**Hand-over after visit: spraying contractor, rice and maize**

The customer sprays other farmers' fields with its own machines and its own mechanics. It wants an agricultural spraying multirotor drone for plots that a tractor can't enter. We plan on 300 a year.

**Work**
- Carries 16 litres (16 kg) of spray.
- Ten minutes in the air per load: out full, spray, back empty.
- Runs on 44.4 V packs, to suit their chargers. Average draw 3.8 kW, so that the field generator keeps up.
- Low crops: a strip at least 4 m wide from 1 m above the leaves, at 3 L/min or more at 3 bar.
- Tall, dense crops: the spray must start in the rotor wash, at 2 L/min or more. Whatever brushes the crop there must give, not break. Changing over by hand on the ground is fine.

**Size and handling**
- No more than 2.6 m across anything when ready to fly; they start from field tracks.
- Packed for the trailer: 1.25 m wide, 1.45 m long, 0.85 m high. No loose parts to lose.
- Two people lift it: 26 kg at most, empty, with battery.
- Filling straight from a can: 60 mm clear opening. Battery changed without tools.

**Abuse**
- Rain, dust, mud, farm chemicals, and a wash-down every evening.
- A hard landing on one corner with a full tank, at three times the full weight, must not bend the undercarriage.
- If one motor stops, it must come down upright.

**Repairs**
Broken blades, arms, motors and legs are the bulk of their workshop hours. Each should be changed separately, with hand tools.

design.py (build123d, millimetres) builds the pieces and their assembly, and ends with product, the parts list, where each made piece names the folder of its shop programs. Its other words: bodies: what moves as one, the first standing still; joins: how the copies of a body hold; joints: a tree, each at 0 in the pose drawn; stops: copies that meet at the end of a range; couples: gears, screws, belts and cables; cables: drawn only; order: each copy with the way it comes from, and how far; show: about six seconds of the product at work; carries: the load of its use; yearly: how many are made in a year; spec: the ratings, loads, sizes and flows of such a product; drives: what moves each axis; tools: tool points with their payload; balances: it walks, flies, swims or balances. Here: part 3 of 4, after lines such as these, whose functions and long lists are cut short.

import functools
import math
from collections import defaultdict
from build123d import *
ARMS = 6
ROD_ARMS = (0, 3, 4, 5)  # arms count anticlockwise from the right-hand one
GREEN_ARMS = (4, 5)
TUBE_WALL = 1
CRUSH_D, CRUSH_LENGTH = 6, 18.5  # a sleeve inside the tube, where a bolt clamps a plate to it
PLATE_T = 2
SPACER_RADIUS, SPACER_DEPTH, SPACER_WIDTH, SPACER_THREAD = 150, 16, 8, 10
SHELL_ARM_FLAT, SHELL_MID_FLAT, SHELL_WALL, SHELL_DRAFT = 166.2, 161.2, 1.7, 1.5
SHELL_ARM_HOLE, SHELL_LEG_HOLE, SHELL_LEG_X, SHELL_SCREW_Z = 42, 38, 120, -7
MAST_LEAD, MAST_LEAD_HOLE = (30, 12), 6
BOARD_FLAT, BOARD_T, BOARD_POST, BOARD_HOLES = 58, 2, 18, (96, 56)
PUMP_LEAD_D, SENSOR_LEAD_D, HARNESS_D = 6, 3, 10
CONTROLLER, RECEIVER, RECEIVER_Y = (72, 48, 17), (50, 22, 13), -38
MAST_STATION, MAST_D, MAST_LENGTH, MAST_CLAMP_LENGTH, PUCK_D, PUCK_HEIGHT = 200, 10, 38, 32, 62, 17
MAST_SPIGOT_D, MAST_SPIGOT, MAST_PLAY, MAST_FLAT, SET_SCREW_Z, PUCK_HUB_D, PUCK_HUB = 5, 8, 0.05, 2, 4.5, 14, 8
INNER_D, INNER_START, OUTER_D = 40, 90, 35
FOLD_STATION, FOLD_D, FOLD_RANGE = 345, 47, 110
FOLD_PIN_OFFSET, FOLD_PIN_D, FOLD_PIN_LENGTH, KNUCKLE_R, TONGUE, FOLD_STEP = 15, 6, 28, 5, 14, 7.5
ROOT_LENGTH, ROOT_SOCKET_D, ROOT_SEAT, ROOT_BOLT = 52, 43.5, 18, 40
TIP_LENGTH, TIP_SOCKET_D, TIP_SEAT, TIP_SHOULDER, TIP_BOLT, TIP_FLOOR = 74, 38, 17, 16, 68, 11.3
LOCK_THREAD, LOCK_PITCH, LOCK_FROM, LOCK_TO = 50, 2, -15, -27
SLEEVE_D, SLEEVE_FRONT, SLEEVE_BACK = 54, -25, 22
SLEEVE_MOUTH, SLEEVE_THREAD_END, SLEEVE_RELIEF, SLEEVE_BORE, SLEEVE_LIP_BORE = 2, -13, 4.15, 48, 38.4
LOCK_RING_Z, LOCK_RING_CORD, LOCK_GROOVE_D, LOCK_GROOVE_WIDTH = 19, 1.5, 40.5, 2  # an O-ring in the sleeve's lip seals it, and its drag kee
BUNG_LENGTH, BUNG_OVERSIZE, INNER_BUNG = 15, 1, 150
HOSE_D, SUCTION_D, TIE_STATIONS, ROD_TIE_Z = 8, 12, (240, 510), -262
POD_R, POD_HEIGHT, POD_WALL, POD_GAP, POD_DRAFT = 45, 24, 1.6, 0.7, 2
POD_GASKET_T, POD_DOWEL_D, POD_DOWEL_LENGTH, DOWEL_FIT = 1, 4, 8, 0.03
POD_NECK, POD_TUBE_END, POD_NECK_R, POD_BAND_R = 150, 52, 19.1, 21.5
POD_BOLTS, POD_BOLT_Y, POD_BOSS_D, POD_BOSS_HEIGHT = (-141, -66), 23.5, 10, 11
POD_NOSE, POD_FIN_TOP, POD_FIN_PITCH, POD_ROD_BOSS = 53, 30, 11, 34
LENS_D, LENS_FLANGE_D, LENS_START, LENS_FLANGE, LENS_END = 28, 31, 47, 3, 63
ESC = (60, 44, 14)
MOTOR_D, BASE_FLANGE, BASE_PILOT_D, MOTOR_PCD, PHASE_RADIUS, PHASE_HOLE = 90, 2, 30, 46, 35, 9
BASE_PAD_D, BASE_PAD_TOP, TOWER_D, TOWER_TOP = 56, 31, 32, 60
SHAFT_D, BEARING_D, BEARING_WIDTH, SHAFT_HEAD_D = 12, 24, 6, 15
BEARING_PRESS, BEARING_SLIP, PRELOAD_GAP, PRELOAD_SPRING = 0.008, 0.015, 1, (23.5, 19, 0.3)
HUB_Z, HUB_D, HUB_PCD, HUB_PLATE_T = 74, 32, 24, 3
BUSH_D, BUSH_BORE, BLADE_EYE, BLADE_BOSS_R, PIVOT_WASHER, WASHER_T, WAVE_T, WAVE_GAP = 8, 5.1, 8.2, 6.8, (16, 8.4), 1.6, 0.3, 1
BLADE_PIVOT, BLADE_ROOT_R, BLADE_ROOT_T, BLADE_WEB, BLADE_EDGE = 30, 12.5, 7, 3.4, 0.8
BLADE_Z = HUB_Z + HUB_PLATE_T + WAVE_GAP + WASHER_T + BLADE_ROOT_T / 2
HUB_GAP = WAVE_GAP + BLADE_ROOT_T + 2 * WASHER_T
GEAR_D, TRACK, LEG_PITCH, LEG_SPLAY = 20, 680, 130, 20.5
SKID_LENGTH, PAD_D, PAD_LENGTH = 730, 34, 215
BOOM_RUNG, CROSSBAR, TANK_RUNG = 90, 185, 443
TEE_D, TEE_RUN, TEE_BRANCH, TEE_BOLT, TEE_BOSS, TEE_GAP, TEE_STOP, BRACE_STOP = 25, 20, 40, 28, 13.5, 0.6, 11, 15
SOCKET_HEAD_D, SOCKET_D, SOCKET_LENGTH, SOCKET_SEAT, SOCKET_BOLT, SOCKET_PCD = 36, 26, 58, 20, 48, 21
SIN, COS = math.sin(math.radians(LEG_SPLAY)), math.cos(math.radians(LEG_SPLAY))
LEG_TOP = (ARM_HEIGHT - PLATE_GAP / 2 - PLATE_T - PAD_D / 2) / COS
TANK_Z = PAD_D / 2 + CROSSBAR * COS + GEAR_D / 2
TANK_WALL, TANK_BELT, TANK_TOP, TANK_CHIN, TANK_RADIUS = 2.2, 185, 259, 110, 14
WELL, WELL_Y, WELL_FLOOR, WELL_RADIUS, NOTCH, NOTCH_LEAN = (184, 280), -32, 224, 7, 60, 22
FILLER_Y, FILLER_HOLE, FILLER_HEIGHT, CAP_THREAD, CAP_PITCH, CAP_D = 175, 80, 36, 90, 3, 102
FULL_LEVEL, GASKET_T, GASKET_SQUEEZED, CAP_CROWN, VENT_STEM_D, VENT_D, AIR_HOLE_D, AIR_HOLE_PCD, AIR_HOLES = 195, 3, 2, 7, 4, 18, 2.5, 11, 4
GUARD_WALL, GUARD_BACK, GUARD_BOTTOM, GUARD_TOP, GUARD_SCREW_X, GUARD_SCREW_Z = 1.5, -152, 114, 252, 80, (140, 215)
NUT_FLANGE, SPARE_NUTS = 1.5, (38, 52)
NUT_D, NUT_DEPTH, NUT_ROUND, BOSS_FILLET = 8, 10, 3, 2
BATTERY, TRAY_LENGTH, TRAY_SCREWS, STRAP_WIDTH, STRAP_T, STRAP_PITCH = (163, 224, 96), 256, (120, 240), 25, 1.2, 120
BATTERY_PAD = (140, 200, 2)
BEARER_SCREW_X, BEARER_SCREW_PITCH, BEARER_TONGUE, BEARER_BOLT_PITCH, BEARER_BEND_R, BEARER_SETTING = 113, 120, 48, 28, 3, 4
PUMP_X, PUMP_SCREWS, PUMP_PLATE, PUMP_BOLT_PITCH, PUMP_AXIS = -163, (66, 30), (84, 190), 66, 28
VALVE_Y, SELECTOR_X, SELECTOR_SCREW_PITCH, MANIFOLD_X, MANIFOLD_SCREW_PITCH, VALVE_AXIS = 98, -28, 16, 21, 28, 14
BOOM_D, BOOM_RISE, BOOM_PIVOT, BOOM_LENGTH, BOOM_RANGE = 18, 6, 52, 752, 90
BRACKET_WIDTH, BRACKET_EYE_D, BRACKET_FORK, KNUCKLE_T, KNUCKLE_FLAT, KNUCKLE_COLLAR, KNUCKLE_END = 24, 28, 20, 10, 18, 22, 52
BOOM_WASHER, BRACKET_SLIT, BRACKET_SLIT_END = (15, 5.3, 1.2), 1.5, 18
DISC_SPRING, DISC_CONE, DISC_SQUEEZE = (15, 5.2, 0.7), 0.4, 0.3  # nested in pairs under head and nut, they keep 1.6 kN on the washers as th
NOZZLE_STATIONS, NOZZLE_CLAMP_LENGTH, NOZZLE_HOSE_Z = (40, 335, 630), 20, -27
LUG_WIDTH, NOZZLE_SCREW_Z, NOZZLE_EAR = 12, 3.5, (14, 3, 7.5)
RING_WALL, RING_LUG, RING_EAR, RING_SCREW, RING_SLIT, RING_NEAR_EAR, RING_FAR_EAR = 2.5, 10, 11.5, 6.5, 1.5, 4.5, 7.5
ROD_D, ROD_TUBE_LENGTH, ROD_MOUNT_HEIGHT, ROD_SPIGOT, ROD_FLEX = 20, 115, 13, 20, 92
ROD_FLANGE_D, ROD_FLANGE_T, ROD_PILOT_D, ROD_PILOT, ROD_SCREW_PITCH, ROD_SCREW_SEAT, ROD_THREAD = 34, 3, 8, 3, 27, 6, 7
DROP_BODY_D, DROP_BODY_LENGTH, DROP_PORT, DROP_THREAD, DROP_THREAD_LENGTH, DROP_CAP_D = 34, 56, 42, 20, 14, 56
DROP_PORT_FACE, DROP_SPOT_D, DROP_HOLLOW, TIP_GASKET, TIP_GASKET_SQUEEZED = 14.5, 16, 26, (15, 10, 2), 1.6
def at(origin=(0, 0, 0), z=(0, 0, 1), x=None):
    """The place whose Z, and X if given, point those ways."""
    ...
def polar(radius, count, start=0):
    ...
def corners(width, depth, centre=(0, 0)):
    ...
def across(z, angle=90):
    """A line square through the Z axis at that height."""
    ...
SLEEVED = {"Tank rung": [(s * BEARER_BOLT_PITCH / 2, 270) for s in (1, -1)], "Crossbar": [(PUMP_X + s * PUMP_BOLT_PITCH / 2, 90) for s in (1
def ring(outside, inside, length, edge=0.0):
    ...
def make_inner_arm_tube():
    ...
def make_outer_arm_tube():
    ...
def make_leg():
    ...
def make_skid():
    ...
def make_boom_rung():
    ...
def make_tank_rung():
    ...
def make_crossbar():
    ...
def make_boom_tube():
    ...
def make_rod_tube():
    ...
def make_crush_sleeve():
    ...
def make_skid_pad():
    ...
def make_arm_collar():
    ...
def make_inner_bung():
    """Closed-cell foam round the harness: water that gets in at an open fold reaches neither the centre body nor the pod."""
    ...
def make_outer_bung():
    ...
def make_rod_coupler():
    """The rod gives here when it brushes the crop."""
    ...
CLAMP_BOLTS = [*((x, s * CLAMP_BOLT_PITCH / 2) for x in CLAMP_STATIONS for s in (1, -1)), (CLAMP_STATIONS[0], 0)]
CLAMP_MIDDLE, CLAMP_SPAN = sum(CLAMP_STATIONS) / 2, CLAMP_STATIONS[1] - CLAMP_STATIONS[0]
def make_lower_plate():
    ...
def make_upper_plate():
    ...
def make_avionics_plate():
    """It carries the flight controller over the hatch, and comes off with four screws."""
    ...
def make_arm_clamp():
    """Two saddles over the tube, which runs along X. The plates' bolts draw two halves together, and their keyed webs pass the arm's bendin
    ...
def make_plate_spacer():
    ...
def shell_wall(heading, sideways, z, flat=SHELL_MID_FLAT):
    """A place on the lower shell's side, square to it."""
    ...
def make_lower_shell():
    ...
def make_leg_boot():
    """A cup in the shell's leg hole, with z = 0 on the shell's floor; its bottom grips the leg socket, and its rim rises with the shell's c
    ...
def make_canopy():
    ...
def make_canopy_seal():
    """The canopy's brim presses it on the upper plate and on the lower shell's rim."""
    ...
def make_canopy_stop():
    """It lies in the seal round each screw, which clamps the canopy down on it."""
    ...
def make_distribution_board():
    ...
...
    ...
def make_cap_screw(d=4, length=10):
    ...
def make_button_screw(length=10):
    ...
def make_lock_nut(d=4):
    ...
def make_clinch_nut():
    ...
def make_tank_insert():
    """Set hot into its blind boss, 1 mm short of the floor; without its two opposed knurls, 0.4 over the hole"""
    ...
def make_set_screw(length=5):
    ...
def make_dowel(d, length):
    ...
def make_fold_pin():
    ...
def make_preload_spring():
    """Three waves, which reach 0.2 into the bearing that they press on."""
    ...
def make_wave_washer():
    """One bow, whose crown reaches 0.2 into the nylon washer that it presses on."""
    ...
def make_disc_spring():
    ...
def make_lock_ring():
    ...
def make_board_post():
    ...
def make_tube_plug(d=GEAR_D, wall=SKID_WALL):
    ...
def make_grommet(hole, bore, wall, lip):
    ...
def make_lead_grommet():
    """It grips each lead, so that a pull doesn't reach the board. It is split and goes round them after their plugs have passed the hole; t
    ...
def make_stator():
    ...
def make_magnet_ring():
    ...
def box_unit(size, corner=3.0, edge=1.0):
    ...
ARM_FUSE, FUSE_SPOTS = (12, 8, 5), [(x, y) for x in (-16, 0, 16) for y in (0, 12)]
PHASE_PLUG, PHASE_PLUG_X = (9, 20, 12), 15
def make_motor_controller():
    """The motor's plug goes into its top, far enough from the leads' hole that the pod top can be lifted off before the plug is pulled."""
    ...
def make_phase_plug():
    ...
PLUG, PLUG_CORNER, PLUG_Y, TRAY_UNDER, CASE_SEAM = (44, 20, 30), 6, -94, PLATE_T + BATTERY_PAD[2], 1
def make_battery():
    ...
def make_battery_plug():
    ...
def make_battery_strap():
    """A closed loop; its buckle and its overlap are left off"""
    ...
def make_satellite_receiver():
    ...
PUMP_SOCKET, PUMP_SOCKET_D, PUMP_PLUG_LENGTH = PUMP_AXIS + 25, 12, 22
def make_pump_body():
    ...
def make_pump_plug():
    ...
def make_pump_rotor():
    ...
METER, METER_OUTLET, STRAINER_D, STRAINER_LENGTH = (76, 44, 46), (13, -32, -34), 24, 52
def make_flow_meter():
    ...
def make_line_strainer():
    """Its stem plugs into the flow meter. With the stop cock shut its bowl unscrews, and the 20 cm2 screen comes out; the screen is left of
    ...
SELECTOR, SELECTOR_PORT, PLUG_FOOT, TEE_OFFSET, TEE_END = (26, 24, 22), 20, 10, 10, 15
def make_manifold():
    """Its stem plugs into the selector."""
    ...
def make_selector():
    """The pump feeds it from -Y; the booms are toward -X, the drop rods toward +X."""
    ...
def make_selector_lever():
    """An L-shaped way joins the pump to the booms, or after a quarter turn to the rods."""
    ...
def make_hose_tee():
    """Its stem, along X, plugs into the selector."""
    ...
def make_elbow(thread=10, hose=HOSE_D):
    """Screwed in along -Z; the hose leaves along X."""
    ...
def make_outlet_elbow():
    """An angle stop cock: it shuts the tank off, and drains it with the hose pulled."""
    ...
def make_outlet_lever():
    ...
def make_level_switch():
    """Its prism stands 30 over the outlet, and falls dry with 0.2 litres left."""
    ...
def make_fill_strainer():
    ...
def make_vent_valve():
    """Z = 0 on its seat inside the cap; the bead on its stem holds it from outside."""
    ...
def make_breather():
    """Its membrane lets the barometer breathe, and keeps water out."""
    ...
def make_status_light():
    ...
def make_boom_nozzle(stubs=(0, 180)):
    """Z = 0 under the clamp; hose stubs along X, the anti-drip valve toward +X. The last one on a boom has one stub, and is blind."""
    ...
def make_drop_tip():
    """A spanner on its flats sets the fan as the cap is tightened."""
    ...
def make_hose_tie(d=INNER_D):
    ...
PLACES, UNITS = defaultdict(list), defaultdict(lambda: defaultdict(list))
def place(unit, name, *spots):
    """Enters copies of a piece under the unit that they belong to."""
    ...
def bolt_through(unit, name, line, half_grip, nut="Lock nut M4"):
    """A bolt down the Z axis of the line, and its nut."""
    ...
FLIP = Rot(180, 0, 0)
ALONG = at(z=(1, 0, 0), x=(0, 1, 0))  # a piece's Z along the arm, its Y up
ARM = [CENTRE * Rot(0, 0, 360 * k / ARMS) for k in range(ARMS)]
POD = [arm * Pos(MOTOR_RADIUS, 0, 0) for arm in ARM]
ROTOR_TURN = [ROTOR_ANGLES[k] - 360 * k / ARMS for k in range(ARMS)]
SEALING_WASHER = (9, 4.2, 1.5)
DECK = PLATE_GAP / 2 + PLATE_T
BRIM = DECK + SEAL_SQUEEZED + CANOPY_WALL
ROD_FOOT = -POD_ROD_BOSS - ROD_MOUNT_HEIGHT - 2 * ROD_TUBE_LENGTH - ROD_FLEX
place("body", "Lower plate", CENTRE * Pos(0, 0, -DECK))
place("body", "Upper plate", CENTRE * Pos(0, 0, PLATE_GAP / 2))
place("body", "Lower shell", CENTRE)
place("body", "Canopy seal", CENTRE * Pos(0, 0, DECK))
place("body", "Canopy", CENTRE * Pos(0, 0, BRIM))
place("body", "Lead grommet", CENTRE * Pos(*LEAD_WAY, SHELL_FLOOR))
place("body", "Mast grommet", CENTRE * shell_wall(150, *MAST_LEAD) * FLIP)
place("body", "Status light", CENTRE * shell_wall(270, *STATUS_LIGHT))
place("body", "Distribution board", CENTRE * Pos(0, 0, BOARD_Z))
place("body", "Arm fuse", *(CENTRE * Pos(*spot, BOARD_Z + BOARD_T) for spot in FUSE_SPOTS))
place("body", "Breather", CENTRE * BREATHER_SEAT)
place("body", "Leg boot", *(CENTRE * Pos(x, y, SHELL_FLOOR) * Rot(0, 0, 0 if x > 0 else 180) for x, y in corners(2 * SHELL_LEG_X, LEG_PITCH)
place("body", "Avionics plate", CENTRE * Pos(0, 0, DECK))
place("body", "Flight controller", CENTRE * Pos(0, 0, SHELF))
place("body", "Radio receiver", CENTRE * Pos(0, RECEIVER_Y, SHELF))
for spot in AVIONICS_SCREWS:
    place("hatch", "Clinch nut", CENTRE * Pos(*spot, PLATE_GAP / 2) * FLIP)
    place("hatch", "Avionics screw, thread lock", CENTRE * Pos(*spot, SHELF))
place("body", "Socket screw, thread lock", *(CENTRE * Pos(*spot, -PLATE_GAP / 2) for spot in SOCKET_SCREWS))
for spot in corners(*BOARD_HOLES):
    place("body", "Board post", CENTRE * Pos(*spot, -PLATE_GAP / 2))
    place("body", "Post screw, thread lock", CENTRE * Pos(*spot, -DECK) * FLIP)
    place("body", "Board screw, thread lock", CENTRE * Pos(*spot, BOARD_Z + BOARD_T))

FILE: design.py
for k, arm in enumerate(ARM):
    spacer = arm * Rot(0, 0, 30) * Pos(SPACER_RADIUS, 0, 0)
    place("body", "Plate spacer", spacer)
    place("body", "Spacer screw, thread lock", spacer * Pos(0, 0, -DECK) * FLIP)
    place("body", "Canopy stop", spacer * Pos(0, 0, DECK))
    place("body", "Canopy screw, nylon lock patch", spacer * Pos(0, 0, BRIM))
    wall = spacer * at((shell_wall(0, 0, SHELL_SCREW_Z).position.X - SPACER_RADIUS, 0, SHELL_SCREW_Z), z=(1, 0, 0))
    place("body", "Shell washer", wall)
    place("body", "Shell screw, nylon lock patch", wall * Pos(0, 0, 0.85 * SEALING_WASHER[2]))
    place("body", "Clinch nut", *(arm * Pos(*spot, -DECK) * FLIP for spot in CLAMP_BOLTS))
    place("body", "Clamp bolt, thread lock", *(arm * Pos(*spot, DECK) for spot in CLAMP_BOLTS))
    place("upper clamps", "Arm clamp", arm * Pos(CLAMP_MIDDLE, 0, 0))
    place("lower clamps", "Arm clamp", arm * Pos(CLAMP_MIDDLE, 0, 0) * FLIP)

    n, pod, fold = k + 1, POD[k], arm * Pos(FOLD_STATION, 0, 0)
    place(f"stub {n}", "Inner arm tube", arm * ALONG)
    place(f"stub {n}", "Arm collar", arm * shell_wall(0, 0, 0, SHELL_ARM_FLAT))
    place(f"stub {n}", "Inner bung", arm * Pos(INNER_BUNG, 0, 0) * ALONG)
    place(f"stub {n}", "Fold root", fold * ALONG)
    place(f"stub {n}", "Fold pin", fold * Pos(0, FOLD_PIN_OFFSET, -FOLD_PIN_LENGTH / 2))
    bolt_through(f"stub {n}", "Root bolt", fold * Pos(-ROOT_BOLT, 0, 0), ROOT_SOCKET_D / 2)
    place(f"lock {n}", "Lock sleeve", fold * ALONG)
    place(f"lock {n}", "Lock ring", fold * ALONG * Pos(0, 0, LOCK_RING_Z))
    place(f"arm {n}", "Fold tip", fold * ALONG)
    place(f"arm {n}", "Outer arm tube", arm * ALONG)
    place(f"arm {n}", "Outer bung", pod * Pos(-POD_TUBE_END - BUNG_LENGTH, 0, 0) * ALONG)
    bolt_through(f"arm {n}", "Tip bolt", fold * Pos(TIP_BOLT, 0, 0), TIP_SOCKET_D / 2)
    place(f"arm {n}", "Pod top", pod)
    place(f"arm {n}", "Pod bottom", pod * FLIP)
    place(f"arm {n}", "Pod dowel", pod * Pos(POD_BOLTS[0], 0, POD_BAND_R - POD_DOWEL_LENGTH))
    place(f"arm {n}", "Pod gasket", *(pod * side * Pos(0, 0, -POD_GASKET_T / 2) for side in (Pos(), FLIP)))
    place(f"arm {n}", "Pod screw, thread lock", *(pod * Pos(*spot, -POD_BOSS_HEIGHT) * FLIP for spot in POD_SCREWS))
    place(f"arm {n}", "Motor controller", pod * Pos(0, 0, POD_WALL - POD_HEIGHT))
    place(f"arm {n}", "Phase plug", pod * Pos(PHASE_PLUG_X, 0, POD_WALL + ESC[2] - POD_HEIGHT))
    place(f"arm {n}", "Green lens" if k in GREEN_ARMS else "Clear lens", pod * ALONG)
    place(f"arm {n}", "Light board", pod * Pos(LENS_START + 0.4, 0, 0) * ALONG)
    place(f"arm {n}", "Phase grommet", pod * Pos(-PHASE_RADIUS, 0, POD_HEIGHT) * FLIP)
    place(f"arm {n}", "Motor base", pod)
    place(f"arm {n}", "Motor screw, thread lock", *(pod * Pos(*spot, POD_HEIGHT - POD_WALL) * FLIP for spot in MOTOR_SCREWS))
    place(f"arm {n}", "Stator", pod)
    place(f"arm {n}", "Bearing outer ring", *(pod * Pos(0, 0, z) for z in BEARING_Z))
    place(f"arm {n}", "Preload spring", pod * Pos(0, 0, BEARING_Z[1] - PRELOAD_GAP))

    rotor = pod * Rot(0, 0, ROTOR_TURN[k])
    place(f"rotor {n}", "Bearing inner ring", *(rotor * Pos(0, 0, z) for z in BEARING_Z))
    place(f"rotor {n}", "Bearing spacer", rotor * Pos(0, 0, BEARING_Z[0] + BEARING_WIDTH))
    place(f"rotor {n}", "Bell spacer", rotor * Pos(0, 0, TOWER_TOP))
    for name in ("Motor shaft", "Motor bell", "Magnet ring"):
        place(f"rotor {n}", name, rotor)
    place(f"rotor {n}", "Shaft washer", rotor * Pos(0, 0, BEARING_Z[0] - 1.2))
    place(f"rotor {n}", "Shaft screw, thread lock", rotor * Pos(0, 0, BEARING_Z[0] - 1.2) * FLIP)
    place(f"rotor {n}", "Hub plate", *(rotor * Pos(0, 0, z) for z in (HUB_Z, HUB_Z + HUB_PLATE_T + HUB_GAP)))
    place(f"rotor {n}", "Hub spacer", rotor * Pos(0, 0, HUB_Z + HUB_PLATE_T))
    place(f"rotor {n}", "Hub screw, thread lock", *(rotor * Pos(*spot, HUB_Z + 2 * HUB_PLATE_T + HUB_GAP) for spot in HUB_SCREWS))
    for letter, turn in (("a", 0), ("b", 180)):
        pivot = rotor * Rot(0, 0, turn) * Pos(BLADE_PIVOT, 0, BLADE_Z)
        seat = rotor * Rot(0, 0, turn) * Pos(BLADE_PIVOT, 0, HUB_Z + HUB_PLATE_T)
        place(f"blade {n}{letter}", "Blade CCW" if k % 2 else "Blade CW", pivot)
        place(f"rotor {n}", "Blade bush", seat)
        place(f"rotor {n}", "Wave washer", seat)
        place(f"rotor {n}", "Friction washer", seat * Pos(0, 0, WAVE_GAP), pivot * Pos(0, 0, BLADE_ROOT_T / 2))
        bolt_through(f"rotor {n}", "Blade bolt", seat * Pos(0, 0, HUB_GAP / 2), HUB_GAP / 2 + HUB_PLATE_T, "Lock nut M5")

    if k in ROD_ARMS:
        top, foot = pod * Pos(0, 0, -POD_ROD_BOSS), pod * Pos(0, 0, ROD_FOOT) * Rot(0, 0, 180)
        place(f"arm {n}", "Rod mount", top)
        place(f"arm {n}", "Rod screw, thread lock", *(top * Pos(*spot, -ROD_FLANGE_T) * FLIP for spot in ROD_SCREWS))
        place(f"arm {n}", "Rod tube", top * Pos(0, 0, -ROD_MOUNT_HEIGHT - ROD_TUBE_LENGTH), foot)
        place(f"arm {n}", "Rod coupler", foot * Pos(0, 0, ROD_TUBE_LENGTH - ROD_SPIGOT))
        place(f"arm {n}", "Drop nozzle body", foot)
        place(f"arm {n}", "Drop nozzle cap", foot)
        place(f"arm {n}", "Drop nozzle tip", foot * Pos(0, 0, DROP_END - TIP_GASKET_SQUEEZED))
        place(f"arm {n}", "Tip gasket", foot * Pos(0, 0, DROP_END - (TIP_GASKET_SQUEEZED + TIP_GASKET[2]) / 2))
        place(f"arm {n}", "Nozzle elbow", foot * at((DROP_PORT_FACE, 0, -DROP_PORT), z=(1, 0, 0), x=(0, 0, 1)))
        place(f"stub {n}", "Inner hose tie", arm * Pos(TIE_STATIONS[0], 0, 0) * ALONG)
        place(f"arm {n}", "Outer hose tie", arm * Pos(TIE_STATIONS[1], 0, 0) * ALONG)
        place(f"arm {n}", "Rod hose tie", pod * Pos(0, 0, ROD_TIE_Z) * Rot(0, 0, -90))

MAST_ARM = 3
MAST = ARM[MAST_ARM] * Pos(MAST_STATION, 0, INNER_D / 2 + RING_LUG) * Rot(0, 0, 90)  # X to the front
MAST_CLAMP = ARM[MAST_ARM] * Pos(MAST_STATION, 0, 0) * ALONG * Rot(0, 0, 180)
place("mast", "Mast clamp", MAST_CLAMP)
place("mast", "Ring screw, thread lock", MAST_CLAMP * at((-RING_NEAR_EAR, INNER_D / 2 + RING_SCREW, 0), z=(-1, 0, 0)))
place("mast", "Mast", MAST)
place("mast", "Satellite receiver", MAST * Pos(0, 0, MAST_LENGTH))
place("mast", "Mast set screw, nylon lock patch", *(MAST * at((MAST_FLAT + 5, 0, z), z=(1, 0, 0)) for z in (-SET_SCREW_Z, MAST_LENGTH + SET_SCREW_Z)))

SIDES = {"right": Rot(0, 0, 0), "left": Rot(0, 0, 180)}
LEG_UP, LEG_OUT = Vector(-SIN, 0, COS), Vector(COS, 0, SIN)
BOOM_WAY = Vector(math.cos(math.radians(BOOM_RISE)), 0, math.sin(math.radians(BOOM_RISE)))


def on_leg(station, y=0.0):
    return Vector(TRACK / 2, y, PAD_D / 2) + LEG_UP * station


BRACKET = at(on_leg(BOOM_RUNG), z=(0, -1, 0), x=BOOM_WAY)
BOOM = BRACKET * Pos(BOOM_PIVOT, 0, 0) * Rot(-90, 0, 0)  # X along the boom, Z up its pivot
for side, turn in SIDES.items():
    gear, boom = f"{side} gear", f"{side} boom"
    for name, station in (("Skid", 0), ("Boom rung", BOOM_RUNG), ("Tank rung", TANK_RUNG)):
        place(gear, name, turn * at(on_leg(station), z=(0, 1, 0), x=LEG_UP))
    for end in (1, -1):
        y = end * LEG_PITCH / 2
        place(gear, "Leg", turn * at(on_leg(0, y), z=LEG_UP, x=(0, -1, 0)))
        place(gear, "Skid pad", turn * at(on_leg(0, end * (SKID_LENGTH / 2 - PAD_LENGTH)), z=(0, end, 0)))
        place(gear, "Skid plug", turn * at(on_leg(0, end * SKID_LENGTH / 2), z=(0, end, 0)))
        place("body", "Leg socket", turn * at(on_leg(LEG_TOP, y), z=LEG_UP, x=LEG_OUT))
        bolt_through("sockets", "Tube bolt", turn * at(on_leg(LEG_TOP - SOCKET_BOLT, y), z=(0, end, 0)), SOCKET_D / 2)
        for station, branch in ((0, LEG_UP), (BOOM_RUNG, Vector(0, -end, 0)), (TANK_RUNG, Vector(0, -end, 0))):
            for face, way in (("outside", LEG_OUT), ("inside", -LEG_OUT)):
                place(f"{gear} {face}", "Tee half", turn * at(on_leg(station, y), z=way, x=branch.cross(way)))
            for reach in (0, TEE_BOLT):
                bolt_through(gear, "Tube bolt", turn * at(on_leg(station, y) + branch * reach, z=LEG_OUT), TEE_BOSS)
        brace = "rear brace" if (end > 0) == (side == "right") else "front brace"
        place(f"{brace} {'outside' if end > 0 else 'inside'}", "Brace half left", turn * at(on_leg(CROSSBAR, y), z=(0, 1, 0), x=-LEG_UP))
        place(f"{brace} {'inside' if end > 0 else 'outside'}", "Brace half right", turn * at(on_leg(CROSSBAR, y), z=(0, -1, 0), x=LEG_UP))
        for reach in (0, TEE_BOLT):
            bolt_through(brace, "Tube bolt", turn * at(on_leg(CROSSBAR, y) - Vector(reach, 0, 0), z=(0, end, 0)), TEE_BOSS)
        line = turn * at(on_leg(TANK_RUNG, end * BEARER_BOLT_PITCH / 2), z=LEG_OUT)
        place(gear, "Crush sleeve", line * Pos(0, 0, -GEAR_D / 2))
        bolt_through(f"{side} bearer", "Bearer bolt", line * Pos(0, 0, -PLATE_T / 2), (GEAR_D + PLATE_T) / 2)
    place(f"{side} bearer", "Tank bearer", turn * Pos(BEARER_X, 0, BEARER_Z))

    place(f"{side} bracket", "Boom bracket", turn * BRACKET)
    bolt_through(f"{side} bracket", "Tube bolt", turn * BRACKET * Rot(-90, 0, 0), BRACKET_EYE_D / 2 - 1)
    bolt_through(f"{side} pivot", "Boom bolt", turn * BOOM, BRACKET_FORK / 2 + 2 * DISC_SPRING[2] + DISC_CONE - DISC_SQUEEZE, "Lock nut M5")
    place(f"{side} pivot", "Disc spring", *(turn * BOOM * face * Pos(0, 0, BRACKET_FORK / 2 - DISC_SQUEEZE + layer * DISC_SPRING[2]) for layer in (0, 1) for face in (Pos(), FLIP)))
    place(f"{side} pivot", "Boom washer", turn * BOOM * Pos(0, 0, -FORK_GAP / 2), turn * BOOM * Pos(0, 0, KNUCKLE_T / 2))
    place(boom, "Boom knuckle", turn * BOOM * ALONG * Rot(0, 0, 0 if side == "right" else 180))  # both fold aft
    place(boom, "Boom tube", turn * BOOM * ALONG)
    place(boom, "Boom plug", turn * BOOM * Pos(KNUCKLE_COLLAR + BOOM_LENGTH, 0, 0) * ALONG)
    for station in NOZZLE_STATIONS:
        seat = turn * BOOM * Pos(station, 0, 0)
        place(boom, "Nozzle clamp", seat * ALONG)
        place(boom, "Ring screw, thread lock", seat * ALONG * at((-RING_NEAR_EAR, BOOM_D / 2 + RING_SCREW, 0), z=(-1, 0, 0)))
        last = station == NOZZLE_STATIONS[-1]
        nozzle = seat * Pos(0, 0, -BOOM_D / 2 - RING_LUG) * Rot(0, 0, 180 if last else 0)
        place(boom, "Boom end nozzle" if last else "Boom nozzle", nozzle)
        place(boom, "Nozzle screw, nylon lock patch", nozzle * across(NOZZLE_SCREW_Z) * Pos(0, 0, LUG_WIDTH / 2 + NOZZLE_EAR[1]))
for brace, end in (("rear brace", 1), ("front brace", -1)):
    place(brace, "Crossbar", Pos(0, end * LEG_PITCH / 2, TANK_Z - GEAR_D / 2) * ALONG)
    place(brace, "Crush sleeve", *(Pos(x, end * LEG_PITCH / 2, TANK_Z - CRUSH_LENGTH) for x, _ in SLEEVED["Crossbar"]))

TANK = Pos(0, 0, TANK_Z)
FILLER = TANK * Pos(0, FILLER_Y, TANK_TOP)
PACK = TANK * Pos(0, WELL_Y, WELL_FLOOR + NUT_FLANGE + TRAY_UNDER)
OUTLET = TANK * TANK_PORTS[0] * Pos(0, 0, PORT_FLANGE) * Rot(0, 0, 180)
place("tank", "Tank", TANK)
place("tank", "Tank guard", TANK)
place("tank", "Tank insert", *(TANK * nut for nut in TANK_NUTS))
place("tank", "Guard screw, nylon lock patch", *(TANK * nut * Pos(0, 0, NUT_FLANGE + GUARD_WALL) for nut in GUARD_NUTS))
place("tank", "Tray screw, nylon lock patch", *(TANK * nut * Pos(0, 0, NUT_FLANGE + PLATE_T) for nut in TRAY_NUTS))
place("tank", "Bearer screw, nylon lock patch", *(TANK * nut * Pos(0, 0, NUT_FLANGE + PLATE_T) for nut in BEARER_NUTS))
place("tank", "Tank port", *(TANK * port for port in TANK_PORTS))
place("tank", "Outlet elbow", OUTLET)
place("stop cock", "Outlet lever", OUTLET)
place("tank", "Level switch", TANK * TANK_PORTS[1] * Pos(0, 0, PORT_FLANGE))
place("tank", "Filler neck", FILLER)
place("tank", "Fill strainer", FILLER * Pos(0, 0, FILLER_HEIGHT - 2))
place("cap", "Filler cap", FILLER)
place("cap", "Cap gasket", FILLER * Pos(0, 0, CAP_SEAT - GASKET_T))
place("cap", "Vent valve", FILLER * Pos(0, 0, CAP_SEAT))
place("tank", "Battery tray", PACK * Pos(0, 0, -TRAY_UNDER))
place("tank", "Battery pad", PACK * Pos(0, 0, -BATTERY_PAD[2]))
place("tank", "Battery", PACK)
place("tank", "Battery plug", PACK * Pos(0, PLUG_Y, BATTERY[2]))
place("tank", "Battery strap", *(PACK * Pos(0, s * STRAP_PITCH / 2, 0) for s in (1, -1)))

PUMP = Pos(PUMP_X, 0, TANK_Z + PLATE_T)
PUMP_SHAFT = PUMP * at((0, 36, PUMP_AXIS), z=(0, 1, 0))
STRAINER = PUMP * Pos(0, 0, -PLATE_T) * at(METER_OUTLET, z=(0, -1, 0))
VALVE = PUMP * Pos(SELECTOR_X, VALVE_Y, 0)
HOSE_TEE = VALVE * Pos(-SELECTOR_PORT - TEE_OFFSET, 0, VALVE_AXIS)
place("pump set", "Pump plate", PUMP * Pos(0, 0, -PLATE_T))
place("pump set", "Pump body", PUMP)
place("pump set", "Pump plug", PUMP * Pos(0, 0, PUMP_SOCKET))
place("pump rotor", "Pump rotor", PUMP_SHAFT)
place("pump set", "Flow meter", PUMP * Pos(0, 0, -PLATE_T))
place("pump set", "Line strainer", STRAINER)
place("pump set", "Selector valve", VALVE)
place("selector", "Selector lever", VALVE)
place("pump set", "Hose tee", HOSE_TEE)
place("pump set", "Manifold", PUMP * Pos(MANIFOLD_X, VALVE_Y, 0))
place("pump set", "Pump screw, nylon lock patch", *(PUMP * Pos(*spot, 3) for spot in corners(*PUMP_SCREWS)))
place("pump set", "Manifold screw, nylon lock patch", *(PUMP * Pos(*spot, -PLATE_T) * FLIP for spot in VALVE_SCREWS))
for spot in corners(PUMP_BOLT_PITCH, LEG_PITCH):
    place("pump set", "Clinch nut", PUMP * Pos(*spot, 0))
    place("rear brace" if spot[1] > 0 else "front brace", "Pump bolt, thread lock", PUMP * Pos(*spot, -GEAR_D - PLATE_T) * FLIP)


def copies(name, piece):
    return [spot * piece for spot in PLACES[name]]


if __name__ == "__main__":
    assembly = Compound(children=[
        *copies("Lower plate", make_lower_plate()),  # Lower plate
        *copies("Upper plate", make_upper_plate()),  # Upper plate
        *copies("Avionics plate", make_avionics_plate()),  # Avionics plate
        *copies("Arm clamp", make_arm_clamp()),  # Arm clamp
        *copies("Plate spacer", make_plate_spacer()),  # Plate spacer
        *copies("Lower shell", make_lower_shell()),  # Lower shell
        *copies("Leg boot", make_leg_boot()),  # Leg boot
        *copies("Canopy", make_canopy()),  # Canopy
        *copies("Canopy seal", make_canopy_seal()),  # Canopy seal
        *copies("Canopy stop", make_canopy_stop()),  # Canopy stop
        *copies("Distribution board", make_distribution_board()),  # Distribution board
        *copies("Light board", make_light_board()),  # Light board
        *copies("Mast clamp", make_mast_clamp()),  # Mast clamp
        *copies("Mast", make_mast()),  # Mast
        *copies("Inner arm tube", make_inner_arm_tube()),  # Inner arm tube
        *copies("Outer arm tube", make_outer_arm_tube()),  # Outer arm tube
        *copies("Arm collar", make_arm_collar()),  # Arm collar
        *copies("Inner bung", make_inner_bung()),  # Inner bung
        *copies("Outer bung", make_outer_bung()),  # Outer bung
        *copies("Fold root", make_fold_root()),  # Fold root
        *copies("Fold tip", make_fold_tip()),  # Fold tip
        *copies("Lock sleeve", make_lock_sleeve()),  # Lock sleeve
        *copies("Pod top", make_pod_top()),  # Pod top
        *copies("Pod bottom", make_pod_bottom()),  # Pod bottom
        *copies("Pod gasket", make_pod_gasket()),  # Pod gasket
        *copies("Green lens", make_lens()),  # Green lens
        *copies("Clear lens", make_lens()),  # Clear lens
        *copies("Motor base", make_motor_base()),  # Motor base
        *copies("Motor bell", make_motor_bell()),  # Motor bell
        *copies("Motor shaft", make_motor_shaft()),  # Motor shaft
        *copies("Bearing spacer", make_bearing_spacer()),  # Bearing spacer
        *copies("Bell spacer", make_bell_spacer()),  # Bell spacer
        *copies("Hub plate", make_hub_plate()),  # Hub plate
        *copies("Hub spacer", make_hub_spacer()),  # Hub spacer
        *copies("Blade bush", make_blade_bush()),  # Blade bush
        *copies("Blade CCW", make_blade_ccw()),  # Blade CCW
        *copies("Blade CW", make_blade_cw()),  # Blade CW
        *copies("Leg", make_leg()),  # Leg
        *copies("Skid", make_skid()),  # Skid
        *copies("Boom rung", make_boom_rung()),  # Boom rung
        *copies("Tank rung", make_tank_rung()),  # Tank rung
        *copies("Crossbar", make_crossbar()),  # Crossbar
        *copies("Crush sleeve", make_crush_sleeve()),  # Crush sleeve

        *copies("Leg socket", make_leg_socket()),  # Leg socket
        *copies("Tee half", make_tee_half()),  # Tee half
        *copies("Brace half left", make_brace_half_left()),  # Brace half left
        *copies("Brace half right", make_brace_half_right()),  # Brace half right
        *copies("Skid pad", make_skid_pad()),  # Skid pad
        *copies("Tank", make_tank()),  # Tank
        *copies("Tank guard", make_tank_guard()),  # Tank guard
        *copies("Tank bearer", make_tank_bearer()),  # Tank bearer
        *copies("Tank port", make_tank_port()),  # Tank port
        *copies("Filler neck", make_filler_neck()),  # Filler neck
        *copies("Filler cap", make_filler_cap()),  # Filler cap
        *copies("Cap gasket", make_cap_gasket()),  # Cap gasket
        *copies("Battery tray", make_battery_tray()),  # Battery tray
        *copies("Battery pad", make_battery_pad()),  # Battery pad
        *copies("Pump plate", make_pump_plate()),  # Pump plate
        *copies("Boom bracket", make_boom_bracket()),  # Boom bracket
        *copies("Boom knuckle", make_boom_knuckle()),  # Boom knuckle
        *copies("Boom tube", make_boom_tube()),  # Boom tube
        *copies("Nozzle clamp", make_nozzle_clamp()),  # Nozzle clamp
        *copies("Rod mount", make_rod_mount()),  # Rod mount
        *copies("Rod tube", make_rod_tube()),  # Rod tube
        *copies("Rod coupler", make_rod_coupler()),  # Rod coupler
        *copies("Drop nozzle body", make_drop_nozzle_body()),  # Drop nozzle body
        *copies("Drop nozzle cap", make_drop_nozzle_cap()),  # Drop nozzle cap
        *copies("Stator", make_stator()),  # Stator
        *copies("Magnet ring", make_magnet_ring()),  # Magnet ring
        *copies("Motor controller", make_motor_controller()),  # Motor controller
        *copies("Phase plug", make_phase_plug()),  # Phase plug
        *copies("Arm fuse", box_unit(ARM_FUSE, 1, 0.5)),  # Arm fuse
        *copies("Bearing outer ring", ring(BEARING_D, 16.4, BEARING_WIDTH)),  # Bearing outer ring
        *copies("Bearing inner ring", ring(15.8, SHAFT_D, BEARING_WIDTH)),  # Bearing inner ring
        *copies("Preload spring", make_preload_spring()),  # Preload spring
        *copies("Flight controller", box_unit(CONTROLLER)),  # Flight controller
        *copies("Radio receiver", box_unit(RECEIVER)),  # Radio receiver
        *copies("Satellite receiver", make_satellite_receiver()),  # Satellite receiver
        *copies("Status light", make_status_light()),  # Status light
        *copies("Breather", make_breather()),  # Breather
        *copies("Battery", make_battery()),  # Battery
        *copies("Battery plug", make_battery_plug()),  # Battery plug
        *copies("Battery strap", make_battery_strap()),  # Battery strap
        *copies("Pump body", make_pump_body()),  # Pump body
        *copies("Pump rotor", make_pump_rotor()),  # Pump rotor
        *copies("Pump plug", make_pump_plug()),  # Pump plug
        *copies("Flow meter", make_flow_meter()),  # Flow meter
        *copies("Line strainer", make_line_strainer()),  # Line strainer
        *copies("Selector valve", make_selector()),  # Selector valve
        *copies("Selector lever", make_selector_lever()),  # Selector lever
        *copies("Hose tee", make_hose_tee()),  # Hose tee
        *copies("Manifold", make_manifold()),  # Manifold
        *copies("Outlet elbow", make_outlet_elbow()),  # Outlet elbow
        *copies("Outlet lever", make_outlet_lever()),  # Outlet lever
        *copies("Nozzle elbow", make_elbow()),  # Nozzle elbow
        *copies("Level switch", make_level_switch()),  # Level switch
        *copies("Fill strainer", make_fill_strainer()),  # Fill strainer
        *copies("Vent valve", make_vent_valve()),  # Vent valve
        *copies("Boom nozzle", make_boom_nozzle()),  # Boom nozzle
        *copies("Boom end nozzle", make_boom_nozzle(stubs=(0,))),  # Boom end nozzle
        *copies("Drop nozzle tip", make_drop_tip()),  # Drop nozzle tip
        *copies("Tip gasket", ring(*TIP_GASKET)),  # Tip gasket
        *copies("Inner hose tie", make_hose_tie()),  # Inner hose tie
        *copies("Outer hose tie", make_hose_tie(OUTER_D)),  # Outer hose tie
        *copies("Rod hose tie", make_hose_tie(ROD_D)),  # Rod hose tie
        *copies("Skid plug", make_tube_plug()),  # Skid plug
        *copies("Boom plug", make_tube_plug(BOOM_D, TUBE_WALL)),  # Boom plug
        *copies("Lead grommet", make_lead_grommet()),  # Lead grommet
        *copies("Mast grommet", make_grommet(MAST_LEAD_HOLE, SENSOR_LEAD_D, SHELL_WALL, 1)),  # Mast grommet
        *copies("Phase grommet", make_grommet(PHASE_HOLE, 5.4, POD_WALL, 1.2)),  # Phase grommet
        *copies("Board post", make_board_post()),  # Board post
        *copies("Tank insert", make_tank_insert()),  # Tank insert
        *copies("Clinch nut", make_clinch_nut()),  # Clinch nut
        *copies("Fold pin", make_fold_pin()),  # Fold pin
        *copies("Pod dowel", make_dowel(POD_DOWEL_D, POD_DOWEL_LENGTH)),  # Pod dowel
        *copies("Lock ring", make_lock_ring()),  # Lock ring
        *copies("Friction washer", ring(*PIVOT_WASHER, WASHER_T)),  # Friction washer
        *copies("Wave washer", make_wave_washer()),  # Wave washer
        *copies("Boom washer", ring(*BOOM_WASHER)),  # Boom washer
        *copies("Disc spring", make_disc_spring()),  # Disc spring
        *copies("Shaft washer", ring(15, 5.3, 1.2)),  # Shaft washer
        *copies("Shell washer", ring(*SEALING_WASHER)),  # Shell washer
        *copies("Lock nut M4", make_lock_nut(4)),  # Lock nut M4
        *copies("Lock nut M5", make_lock_nut(5)),  # Lock nut M5
        *copies("Clamp bolt, thread lock", make_cap_screw(4, 60)),  # Clamp bolt, thread lock
        *copies("Root bolt", make_cap_screw(4, 50)),  # Root bolt
        *copies("Tip bolt", make_cap_screw(4, 45)),  # Tip bolt
        *copies("Tube bolt", make_cap_screw(4, 35)),  # Tube bolt
        *copies("Bearer bolt", make_cap_screw(4, 30)),  # Bearer bolt
        *copies("Hub screw, thread lock", make_cap_screw(4, 25)),  # Hub screw, thread lock
        *copies("Pump bolt, thread lock", make_cap_screw(4, 25)),  # Pump bolt, thread lock
        *copies("Pod screw, thread lock", make_cap_screw(4, 20)),  # Pod screw, thread lock
        *copies("Pump screw, nylon lock patch", make_cap_screw(4, 14)),  # Pump screw, nylon lock patch
        *copies("Ring screw, thread lock", make_cap_screw(4, 12)),  # Ring screw, thread lock
        *copies("Socket screw, thread lock", make_cap_screw(4, 10)),  # Socket screw, thread lock
        *copies("Spacer screw, thread lock", make_cap_screw(4, 10)),  # Spacer screw, thread lock
        *copies("Manifold screw, nylon lock patch", make_cap_screw(4, 10)),  # Manifold screw, nylon lock patch
        *copies("Motor screw, thread lock", make_cap_screw(4, 8)),  # Motor screw, thread lock
        *copies("Avionics screw, thread lock", make_cap_screw(4, 8)),  # Avionics screw, thread lock
        *copies("Boom bolt", make_cap_screw(5, 30)),  # Boom bolt
        *copies("Blade bolt", make_cap_screw(5, 25)),  # Blade bolt
        *copies("Shaft screw, thread lock", make_cap_screw(5, 12)),  # Shaft screw, thread lock
        *copies("Post screw, thread lock", make_cap_screw(3, 8)),  # Post screw, thread lock
        *copies("Board screw, thread lock", make_cap_screw(3, 8)),  # Board screw, thread lock
        *copies("Rod screw, thread lock", make_cap_screw(3, 8)),  # Rod screw, thread lock
        *copies("Nozzle screw, nylon lock patch", make_cap_screw(3, 8)),  # Nozzle screw, nylon lock patch
        *copies("Mast set screw, nylon lock patch", make_set_screw()),  # Mast set screw, nylon lock patch
        *copies("Canopy screw, nylon lock patch", make_button_screw(16)),  # Canopy screw, nylon lock patch
        *copies("Shell screw, nylon lock patch", make_button_screw(10)),  # Shell screw, nylon lock patch
        *copies("Guard screw, nylon lock patch", make_button_screw(10)),  # Guard screw, nylon lock patch
        *copies("Tray screw, nylon lock patch", make_button_screw(10)),  # Tray screw, nylon lock patch
        *copies("Bearer screw, nylon lock patch", make_button_screw(10)),  # Bearer screw, nylon lock patch
    ])


# ---------------------------------------------------------------- the product
def made(folder, material, finish, *threads):
    return {"folder": folder, "material": material, "finish": finish, **({"threads": list(threads)} if threads else {})}


def bought(name, finish, material, grams, *threads):
    return {"bought": name, "finish": finish, "material": material, "grams": grams, **({"threads": list(threads)} if threads else {})}


def standard(name, finish="stainless steel"):
    return {"bought": name, "finish": finish}


def thread(male, d, pitch, start, end, spot=(0, 0)):
    return {"male": male, "d": d, "pitch": pitch, "from": [*spot, start], "to": [*spot, end]}


ALU, HARD_ALU, NYLON, BLACK, BLACK_PLASTIC, YELLOW = "aluminium 6061-T6", "aluminium 7075-T6", "PA6-GF30", "black anodised", "black plastic", "#f0cd3c plastic"
PIECES = {
    "Lower plate": made("lower_plate", ALU, BLACK),
    "Upper plate": made("upper_plate", ALU, BLACK),
    "Avionics plate": made("avionics_plate", ALU, BLACK),
    "Arm clamp": made("arm_clamp", NYLON, BLACK_PLASTIC),
    "Plate spacer": made("plate_spacer", ALU, BLACK),
    "Lower shell": made("lower_shell", "ASA", YELLOW),
    "Leg boot": made("leg_boot", "rubber EPDM", "black rubber"),
    "Canopy": made("canopy", "ASA", YELLOW),
    "Canopy seal": made("canopy_seal", "foam", "black foam"),
    "Canopy stop": made("canopy_stop", ALU, "aluminium"),
    "Distribution board": made("distribution_board", "FR4", "green"),
    "Light board": made("light_board", "FR4", "white"),
    "Mast clamp": made("mast_clamp", ALU, BLACK),
    "Mast": made("mast", ALU, BLACK),
    "Inner arm tube": made("inner_arm_tube", ALU, BLACK),
    "Outer arm tube": made("outer_arm_tube", ALU, BLACK),
    "Arm collar": made("arm_collar", "rubber EPDM", "black rubber"),
    "Inner bung": made("inner_bung", "foam", "black foam"),
    "Outer bung": made("outer_bung", "foam", "black foam"),
    "Fold root": made("fold_root", ALU, BLACK, thread(True, LOCK_THREAD, LOCK_PITCH, LOCK_FROM, LOCK_TO)),
    "Fold tip": made("fold_tip", ALU, BLACK),
    "Lock sleeve": made("lock_sleeve", ALU, BLACK, thread(False, LOCK_THREAD, LOCK_PITCH, SLEEVE_FRONT + SLEEVE_MOUTH, SLEEVE_THREAD_END)),
    "Pod top": made("pod_top", "aluminium A380", "black paint"),
    "Pod bottom": made("pod_bottom", "aluminium A380", "black paint"),
    "Pod gasket": made("pod_gasket", "foam", "black foam"),
    "Green lens": made("lens", "acrylic", "#22d078 plastic"),
    "Clear lens": made("lens", "acrylic", "white plastic"),
    "Motor base": made("motor_base", ALU, BLACK),
    "Motor bell": made("motor_bell", ALU, BLACK),
    "Motor shaft": made("motor_shaft", "stainless steel 303", "stainless steel"),
    "Bearing spacer": made("bearing_spacer", ALU, "aluminium"),
    "Bell spacer": made("bell_spacer", ALU, "aluminium"),
    "Hub plate": made("hub_plate", ALU, BLACK),
    "Hub spacer": made("hub_spacer", ALU, BLACK),
    "Blade bush": made("blade_bush", "stainless steel 303", "stainless steel"),
    "Blade CCW": made("blade_ccw", NYLON, "#3a3a3e plastic"),
    "Blade CW": made("blade_cw", NYLON, "#3a3a3e plastic"),
    "Leg": made("leg", HARD_ALU, BLACK),
    "Skid": made("skid", HARD_ALU, BLACK),
    "Boom rung": made("boom_rung", ALU, BLACK),
    "Tank rung": made("tank_rung", ALU, BLACK),
    "Crossbar": made("crossbar", ALU, BLACK),
    "Crush sleeve": made("crush_sleeve", ALU, "aluminium"),
    "Leg socket": made("leg_socket", ALU, BLACK),
    "Tee half": made("tee_half", NYLON, BLACK_PLASTIC),
    "Brace half left": made("brace_half_left", NYLON, BLACK_PLASTIC),
    "Brace half right": made("brace_half_right", NYLON, BLACK_PLASTIC),
    "Skid pad": made("skid_pad", "foam", "black foam"),
    "Tank": made("tank", "HDPE", "#e4e6d6 plastic"),
    "Tank guard": made("tank_guard", "ASA", "#b81e2d plastic"),
    "Tank bearer": made("tank_bearer", "aluminium 5052-H32", BLACK),
    "Tank port": made("tank_port", "HDPE", "#e4e6d6 plastic"),
    "Filler neck": made("filler_neck", "HDPE", "#e4e6d6 plastic", thread(True, CAP_THREAD, CAP_PITCH, FILLER_HEIGHT - 16, FILLER_HEIGHT)),
    "Filler cap": made("filler_cap", "PP", BLACK_PLASTIC, thread(False, CAP_THREAD, CAP_PITCH, CAP_RIM, CAP_SEAT - CAP_RELIEF)),
    "Cap gasket": made("cap_gasket", "foam", "black foam"),
    "Battery tray": made("battery_tray", ALU, BLACK),
    "Battery pad": made("battery_pad", "foam", "black foam"),
    "Pump plate": made("pump_plate", ALU, BLACK),
    "Boom bracket": made("boom_bracket", ALU, BLACK),
    "Boom knuckle": made("boom_knuckle", ALU, BLACK),
    "Boom tube": made("boom_tube", ALU, BLACK),
    "Nozzle clamp": made("nozzle_clamp", ALU, BLACK),
    "Rod mount": made("rod_mount", ALU, BLACK),
    "Rod tube": made("rod_tube", ALU, BLACK),
    "Rod coupler": made("rod_coupler", "rubber EPDM", "grey rubber"),
    "Drop nozzle body": made("drop_nozzle_body", "PVC", BLACK_PLASTIC, thread(True, DROP_THREAD, 1.5, -DROP_BODY_LENGTH - 3, DROP_END)),
    "Drop nozzle cap": made("drop_nozzle_cap", "acetal (POM)", BLACK_PLASTIC, thread(False, DROP_THREAD, 1.5, -DROP_BODY_LENGTH - 2, DROP_END)),
    "Stator": bought("frameless outrunner motor 8120, 36 slots, 42 magnets, 100 rpm/V, 44.4 V 2000 W, sensorless", "copper", "copper", 330),
    "Magnet ring": bought("frameless outrunner motor 8120, 36 slots, 42 magnets, 100 rpm/V, 44.4 V 2000 W, sensorless", "black paint", "steel", 175),
    "Motor controller": bought("potted field-oriented motor controller (ESC) 60 V 80 A with 5 V light output and a three-pole motor socket", BLACK_PLASTIC, "epoxy", 85),
    "Phase plug": bought("keyed three-pole motor plug, 30 A, 60 A peak", BLACK_PLASTIC, "PA6", 4),
    "Arm fuse": bought("solder-in board fuse 60 A, 75 V DC", BLACK_PLASTIC, "epoxy", 2),
    "Bearing outer ring": standard("BEARING 6901"),
    "Bearing inner ring": standard("BEARING 6901"),
    "Preload spring": {**bought("wave spring washer for 24 mm bearings, 23.5 x 19 x 0.3, 40 N at 1 mm", "stainless steel", "stainless spring steel 301", 0.4), "flexible": True},
    "Flight controller": bought("flight controller 5 V 2 W with gyroscopes, accelerometers and barometer, on foam tape", "dark grey plastic", "ABS", 90),
    "Radio receiver": bought("radio receiver and data link 2.4 GHz 5 V 1 W, on foam tape", BLACK_PLASTIC, "ABS", 22),
    "Satellite receiver": bought("satellite receiver with compass 5 V 0.5 W", "#d0483c plastic", "ASA", 45,
                                 {"male": False, "d": 3, "pitch": 0.5, "from": [PUCK_HUB_D / 2, 0, SET_SCREW_Z], "to": [MAST_SPIGOT_D / 2, 0, SET_SCREW_Z]}),
    "Status light": bought("status LED 5 V in a rubber grommet for a 12 mm hole", "dark grey rubber", "rubber EPDM", 4),
    "Breather": bought("snap-in membrane vent IP67 for a 10 mm hole", BLACK_PLASTIC, "TPE", 1),
    "Battery": bought("lithium polymer battery 12S 44.4 V 16 Ah 25C in a hard case, with protection board and thermistor", "#5c6c68 plastic", "PC", 4800),
    "Battery plug": bought("keyed anti-spark plug 300 A, with 12 mm contacts for 25 mm2 leads", "#e8b820 plastic", "PA6", 70),
    "Battery strap": bought("hook-and-loop webbing strap 25 mm", "black fabric", "fabric", 14),
    "Pump body": bought("diaphragm pump with brushless motor and controller, 48 V 60 W, 5 L/min, 3.5 bar, IP67", BLACK_PLASTIC, "PA6", 320),
    "Pump rotor": bought("diaphragm pump with brushless motor and controller, 48 V 60 W, 5 L/min, 3.5 bar, IP67", "black paint", "steel", 70),
    "Pump plug": bought("keyed push-pull plug IP67, four poles, 5 A", BLACK_PLASTIC, "PA6", 6),
    "Flow meter": bought("flow meter 5 V, 0.3 to 6 L/min", BLACK_PLASTIC, "PP", 85, *(thread(False, 4, 0.7, 0, -10, spot) for spot in corners(*PUMP_SCREWS))),
    "Line strainer": bought("push-fit line strainer 12 mm with a screwed bowl, 50 mesh", BLACK_PLASTIC, "PP", 18),
    "Selector valve": bought("three-way push-fit plug valve 8 mm, L port", BLACK_PLASTIC, "PP", 22, *(thread(False, 4, 0.7, 0, 9, spot) for spot in polar(SELECTOR_SCREW_PITCH / 2, 2))),
    "Selector lever": bought("three-way push-fit plug valve 8 mm, L port", BLACK_PLASTIC, "acetal", 4),
    "Hose tee": bought("push-fit stem tee 8 mm", BLACK_PLASTIC, "acetal", 6),
    "Manifold": bought("push-fit stem manifold, four 8 mm outlets", BLACK_PLASTIC, "PBT", 26, *(thread(False, 4, 0.7, 0, 9, spot) for spot in polar(MANIFOLD_SCREW_PITCH / 2, 2))),
    "Outlet elbow": bought("swivel push-fit angle stop valve 12 mm x M12x1.5 with O-ring", BLACK_PLASTIC, "acetal", 12, thread(True, 12, 1.5, 0, -7)),
    "Outlet lever": bought("swivel push-fit angle stop valve 12 mm x M12x1.5 with O-ring", BLACK_PLASTIC, "acetal", 3),
    "Nozzle elbow": bought("swivel push-fit elbow 8 mm x M10x1 with O-ring", BLACK_PLASTIC, "acetal", 7, thread(True, 10, 1, 0, -7)),
    "Level switch": bought("optical level switch 5 V with a long probe, M12x1.5 with O-ring", BLACK_PLASTIC, "PPSU", 10, thread(True, 12, 1.5, 0, -7)),
    "Fill strainer": bought("basket strainer 70 mm, 30 mesh", BLACK_PLASTIC, "PP", 14),
    "Vent valve": bought("umbrella vent valve 18 mm, opening at 5 mbar", "black rubber", "rubber EPDM", 1),
    "Boom nozzle": bought("dry-boom tee nozzle with anti-drip valve and 110-015 flat-fan tip, 8 mm hose", BLACK_PLASTIC, "acetal", 28),
    "Boom end nozzle": bought("dry-boom end nozzle, one inlet, with anti-drip valve and 110-015 flat-fan tip, 8 mm hose", BLACK_PLASTIC, "acetal", 26),
    "Drop nozzle tip": bought("flat-fan tip 110-015 with check-valve strainer", "dark green plastic", "acetal", 4),
    "Tip gasket": bought("flat nozzle gasket 15 x 10 x 2", "black rubber", "rubber EPDM", 0.2),
    "Inner hose tie": bought("double-loop cable tie 7 mm, for a 40 mm tube", BLACK_PLASTIC, "PA6", 2),
    "Outer hose tie": bought("double-loop cable tie 7 mm, for a 35 mm tube", BLACK_PLASTIC, "PA6", 2),
    "Rod hose tie": bought("double-loop cable tie 7 mm, for a 20 mm tube", BLACK_PLASTIC, "PA6", 1),
    "Skid plug": bought("ribbed tube plug 20 mm", "dark grey plastic", "TPE", 2),
    "Boom plug": bought("ribbed tube plug 18 mm", BLACK_PLASTIC, "TPE", 2),
    "Lead grommet": bought("split rubber grommet for a 48 mm hole, pierced for five leads", "black rubber", "rubber EPDM", 12),
    "Mast grommet": bought("rubber grommet for a 6 mm hole", "black rubber", "rubber EPDM", 0.2),
    "Phase grommet": bought("rubber grommet for a 9 mm hole", "black rubber", "rubber EPDM", 0.3),
    "Board post": bought("hexagon spacer M3 x 18, female both ends", "aluminium", "aluminium", 1, thread(False, 3, 0.5, 0, BOARD_POST)),
    "Tank insert": bought("knurled flanged heat-set insert M4, 8.4 x 9", "stainless steel", "stainless steel 304", 3, thread(False, 4, 0.7, NUT_FLANGE, 1 - NUT_DEPTH)),
    "Clinch nut": standard("CLINCH M4"),
    "Fold pin": bought("coiled spring pin ISO 8750 6 x 28, greased", "stainless steel", "stainless steel 420", 4),
    "Pod dowel": standard("ISO2338 4x8"),
    "Lock ring": standard("ORING 38x1.5", "black rubber"),
    "Friction washer": standard("NYLON M8", "white plastic"),
    "Wave washer": {**bought("single-wave spring washer 16 x 8.4 x 0.3, 1.6 mm free, 26 N at 1 mm", "stainless steel", "stainless spring steel 301", 0.35), "flexible": True},
    "Boom washer": bought("large nylon washer DIN 9021 M5", "white plastic", "PA6", 0.2),
    "Disc spring": {**bought("disc spring 15 x 5.2 x 0.7, 800 N at 0.3 mm", "stainless steel", "stainless spring steel 301", 0.9), "flexible": True},
    "Shaft washer": bought("large washer ISO 7093 M5", "stainless steel", "stainless steel 304", 1.5),
    "Shell washer": bought("rubber sealing washer M4", "black rubber", "rubber EPDM", 0.1),
    "Lock nut M4": standard("ISO10511 M4"),
    "Lock nut M5": standard("ISO7040 M5"),
    "Clamp bolt, thread lock": standard("ISO4762 M4x60"),
    "Root bolt": standard("ISO4762 M4x50"),
    "Tip bolt": standard("ISO4762 M4x45"),
    "Tube bolt": standard("ISO4762 M4x35"),
    "Bearer bolt": standard("ISO4762 M4x30"),
    "Hub screw, thread lock": standard("ISO4762 M4x25"),
    "Pump bolt, thread lock": standard("ISO4762 M4x25"),
    "Pod screw, thread lock": standard("ISO4762 M4x20"),
    "Pump screw, nylon lock patch": standard("ISO4762 M4x14"),
    "Ring screw, thread lock": standard("ISO4762 M4x12"),
    "Socket screw, thread lock": standard("ISO4762 M4x10"),
    "Spacer screw, thread lock": standard("ISO4762 M4x10"),
    "Manifold screw, nylon lock patch": standard("ISO4762 M4x10"),
    "Motor screw, thread lock": standard("ISO4762 M4x8"),
    "Avionics screw, thread lock": standard("ISO4762 M4x8"),
    "Boom bolt": standard("ISO4762 M5x30"),
    "Blade bolt": standard("ISO4762 M5x25"),
    "Shaft screw, thread lock": standard("ISO4762 M5x12"),
    "Post screw, thread lock": standard("ISO4762 M3x8"),
    "Board screw, thread lock": standard("ISO4762 M3x8"),
    "Rod screw, thread lock": standard("ISO4762 M3x8"),
    "Nozzle screw, nylon lock patch": standard("ISO4762 M3x8"),
    "Mast set screw, nylon lock patch": standard("ISO4026 M3x5"),
    "Canopy screw, nylon lock patch": standard("ISO7380 M4x16"),
    "Shell screw, nylon lock patch": standard("ISO7380 M4x10"),
    "Guard screw, nylon lock patch": standard("ISO7380 M4x10"),
    "Tray screw, nylon lock patch": standard("ISO7380 M4x10"),
    "Bearer screw, nylon lock patch": standard("ISO7380 M4x10"),
}
NUMBERS = range(1, ARMS + 1)
BLADES = [f"{n}{letter}" for n in NUMBERS for letter in "ab"]


def of(unit, *names):
    """The copies of those pieces in a unit, or all of its copies."""
    return [copy for name in names or list(UNITS[unit]) for copy in UNITS[unit].get(name, [])]


def every(name):
    return [f"{name}-{k + 1}" for k in range(len(PLACES[name]))]


def spot_of(copy):
    name, _, number = copy.rpartition("-")
    return PLACES[name][int(number) - 1]


def point(frame, *local):
    return [round(v, 3) for v in (frame * Pos(*local)).position]


def way(frame, *local):
    return [round(v, 6) for v in ((frame * Pos(*local)).position - frame.position).normalized()]


def joined(how, firsts, seconds):
    """Each of the firsts to its second, or all to the one."""
    return [[a, b, how] for a, b in zip(firsts, seconds * len(firsts) if len(seconds) == 1 else seconds)]


BODIES = {"frame": ["Lower plate-1"], **{unit: of(unit) for unit in (*(f"{kind} {n}" for n in NUMBERS for kind in ("arm", "lock", "rotor")), *(f"blade {b}" for b in BLADES), "right boom", "left boom", "pump rotor", "cap", "selector", "stop cock")}}

JOINS = [
    *(join for unit, plate in (("body", "Lower plate-1"), ("hatch", "Upper plate-1"), ("pump set", "Pump plate-1")) for join in joined("press", of(unit, "Clinch nut"), [plate])),
    *joined("glue", every("Arm fuse"), ["Distribution board-1"]),  # soldered
    *joined("glue", ["Flight controller-1", "Radio receiver-1"], ["Avionics plate-1"]), ["Canopy seal-1", "Upper plate-1", "glue"], *joined("glue", every("Arm collar"), ["Lower shell-1"]),
    *joined("press", ["Lead grommet-1", "Mast grommet-1", "Status light-1", "Breather-1", *every("Leg boot")], ["Lower shell-1"]), ["Mast clamp-1", f"Inner arm tube-{MAST_ARM + 1}", "clamp"],
    *joined("press", every("Tank insert"), ["Tank-1"]), *joined("weld", [*every("Tank port"), "Filler neck-1"], ["Tank-1"]),
    ["Line strainer-1", "Flow meter-1", "press"], *joined("press", ["Hose tee-1", "Manifold-1"], ["Selector valve-1"]), ["Pump plug-1", "Pump body-1", "press"],
    ["Fill strainer-1", "Filler neck-1", "rests"], *joined("press", ["Cap gasket-1", "Vent valve-1"], ["Filler cap-1"]),
    *joined("tie", every("Battery strap"), ["Battery-1"]), *joined("tie", every("Battery strap"), ["Battery tray-1"]), ["Battery pad-1", "Battery tray-1", "glue"], ["Battery plug-1", "Battery-1", "press"]]
for n in NUMBERS:
    stub, arm, rotor = f"stub {n}", f"arm {n}", f"rotor {n}"
    JOINS += [
        *joined("glue", of(stub, "Fold root", "Arm collar"), of(stub, "Inner arm tube")), *joined("press", of(stub, "Fold pin"), of(stub, "Fold root")),
        *joined("press", of(stub, "Inner bung"), of(stub, "Inner arm tube")), *joined("press", of(arm, "Outer bung"), of(arm, "Outer arm tube")),
        *joined("press", of(arm, "Pod dowel"), of(arm, "Pod top")), *joined("glue", of(arm, "Pod gasket"), of(arm, "Pod bottom")),
        *joined("glue", of(arm, "Fold tip"), of(arm, "Outer arm tube")), *joined("clamp", of(arm, "Pod top", "Pod bottom"), of(arm, "Outer arm tube")),
        *joined("press", of(arm, "Phase plug"), of(arm, "Motor controller")),
        *joined("glue", of(arm, "Motor controller"), of(arm, "Pod bottom")), *joined("glue", of(arm, "Light board", "Pod bottom"), of(arm, "Green lens", "Clear lens")),
        *joined("press", of(arm, "Phase grommet"), of(arm, "Pod top")), *joined("glue", of(arm, "Stator"), of(arm, "Motor base")), *joined("press", of(arm, "Bearing outer ring")[:1], of(arm, "Motor base")),
        *joined("glue", of(rotor, "Magnet ring"), of(rotor, "Motor bell")), *joined("press", of(rotor, "Motor shaft"), of(rotor, "Motor bell"))]
    if n - 1 in ROD_ARMS:
        JOINS += [*joined("glue", of(arm, "Rod mount", "Drop nozzle body"), of(arm, "Rod tube")), *joined("glue", of(arm, "Rod tube"), of(arm, "Rod coupler")),
                  *joined("tie", of(stub, "Inner hose tie"), of(stub, "Inner arm tube")), *joined("tie", of(arm, "Outer hose tie"), of(arm, "Outer arm tube")),
                  *joined("tie", of(arm, "Rod hose tie"), of(arm, "Rod tube")[1:])]
for side in SIDES:
    gear, boom = f"{side} gear", f"{side} boom"
    JOINS += [*joined("glue", of(gear, "Skid pad"), of(gear, "Skid")), *joined("press", of(gear, "Skid plug"), of(gear, "Skid")), *joined("glue", of(f"{side} bracket", "Boom bracket"), of(gear, "Boom rung")),
              *joined("glue", of(boom, "Boom knuckle"), of(boom, "Boom tube")), *joined("press", of(boom, "Boom plug"), of(boom, "Boom tube")), *joined("clamp", of(boom, "Nozzle clamp"), of(boom, "Boom tube"))]

NEXT_FOLD = 70
JOINTS, STOPS, COUPLES, DRIVES = [], [], [], []
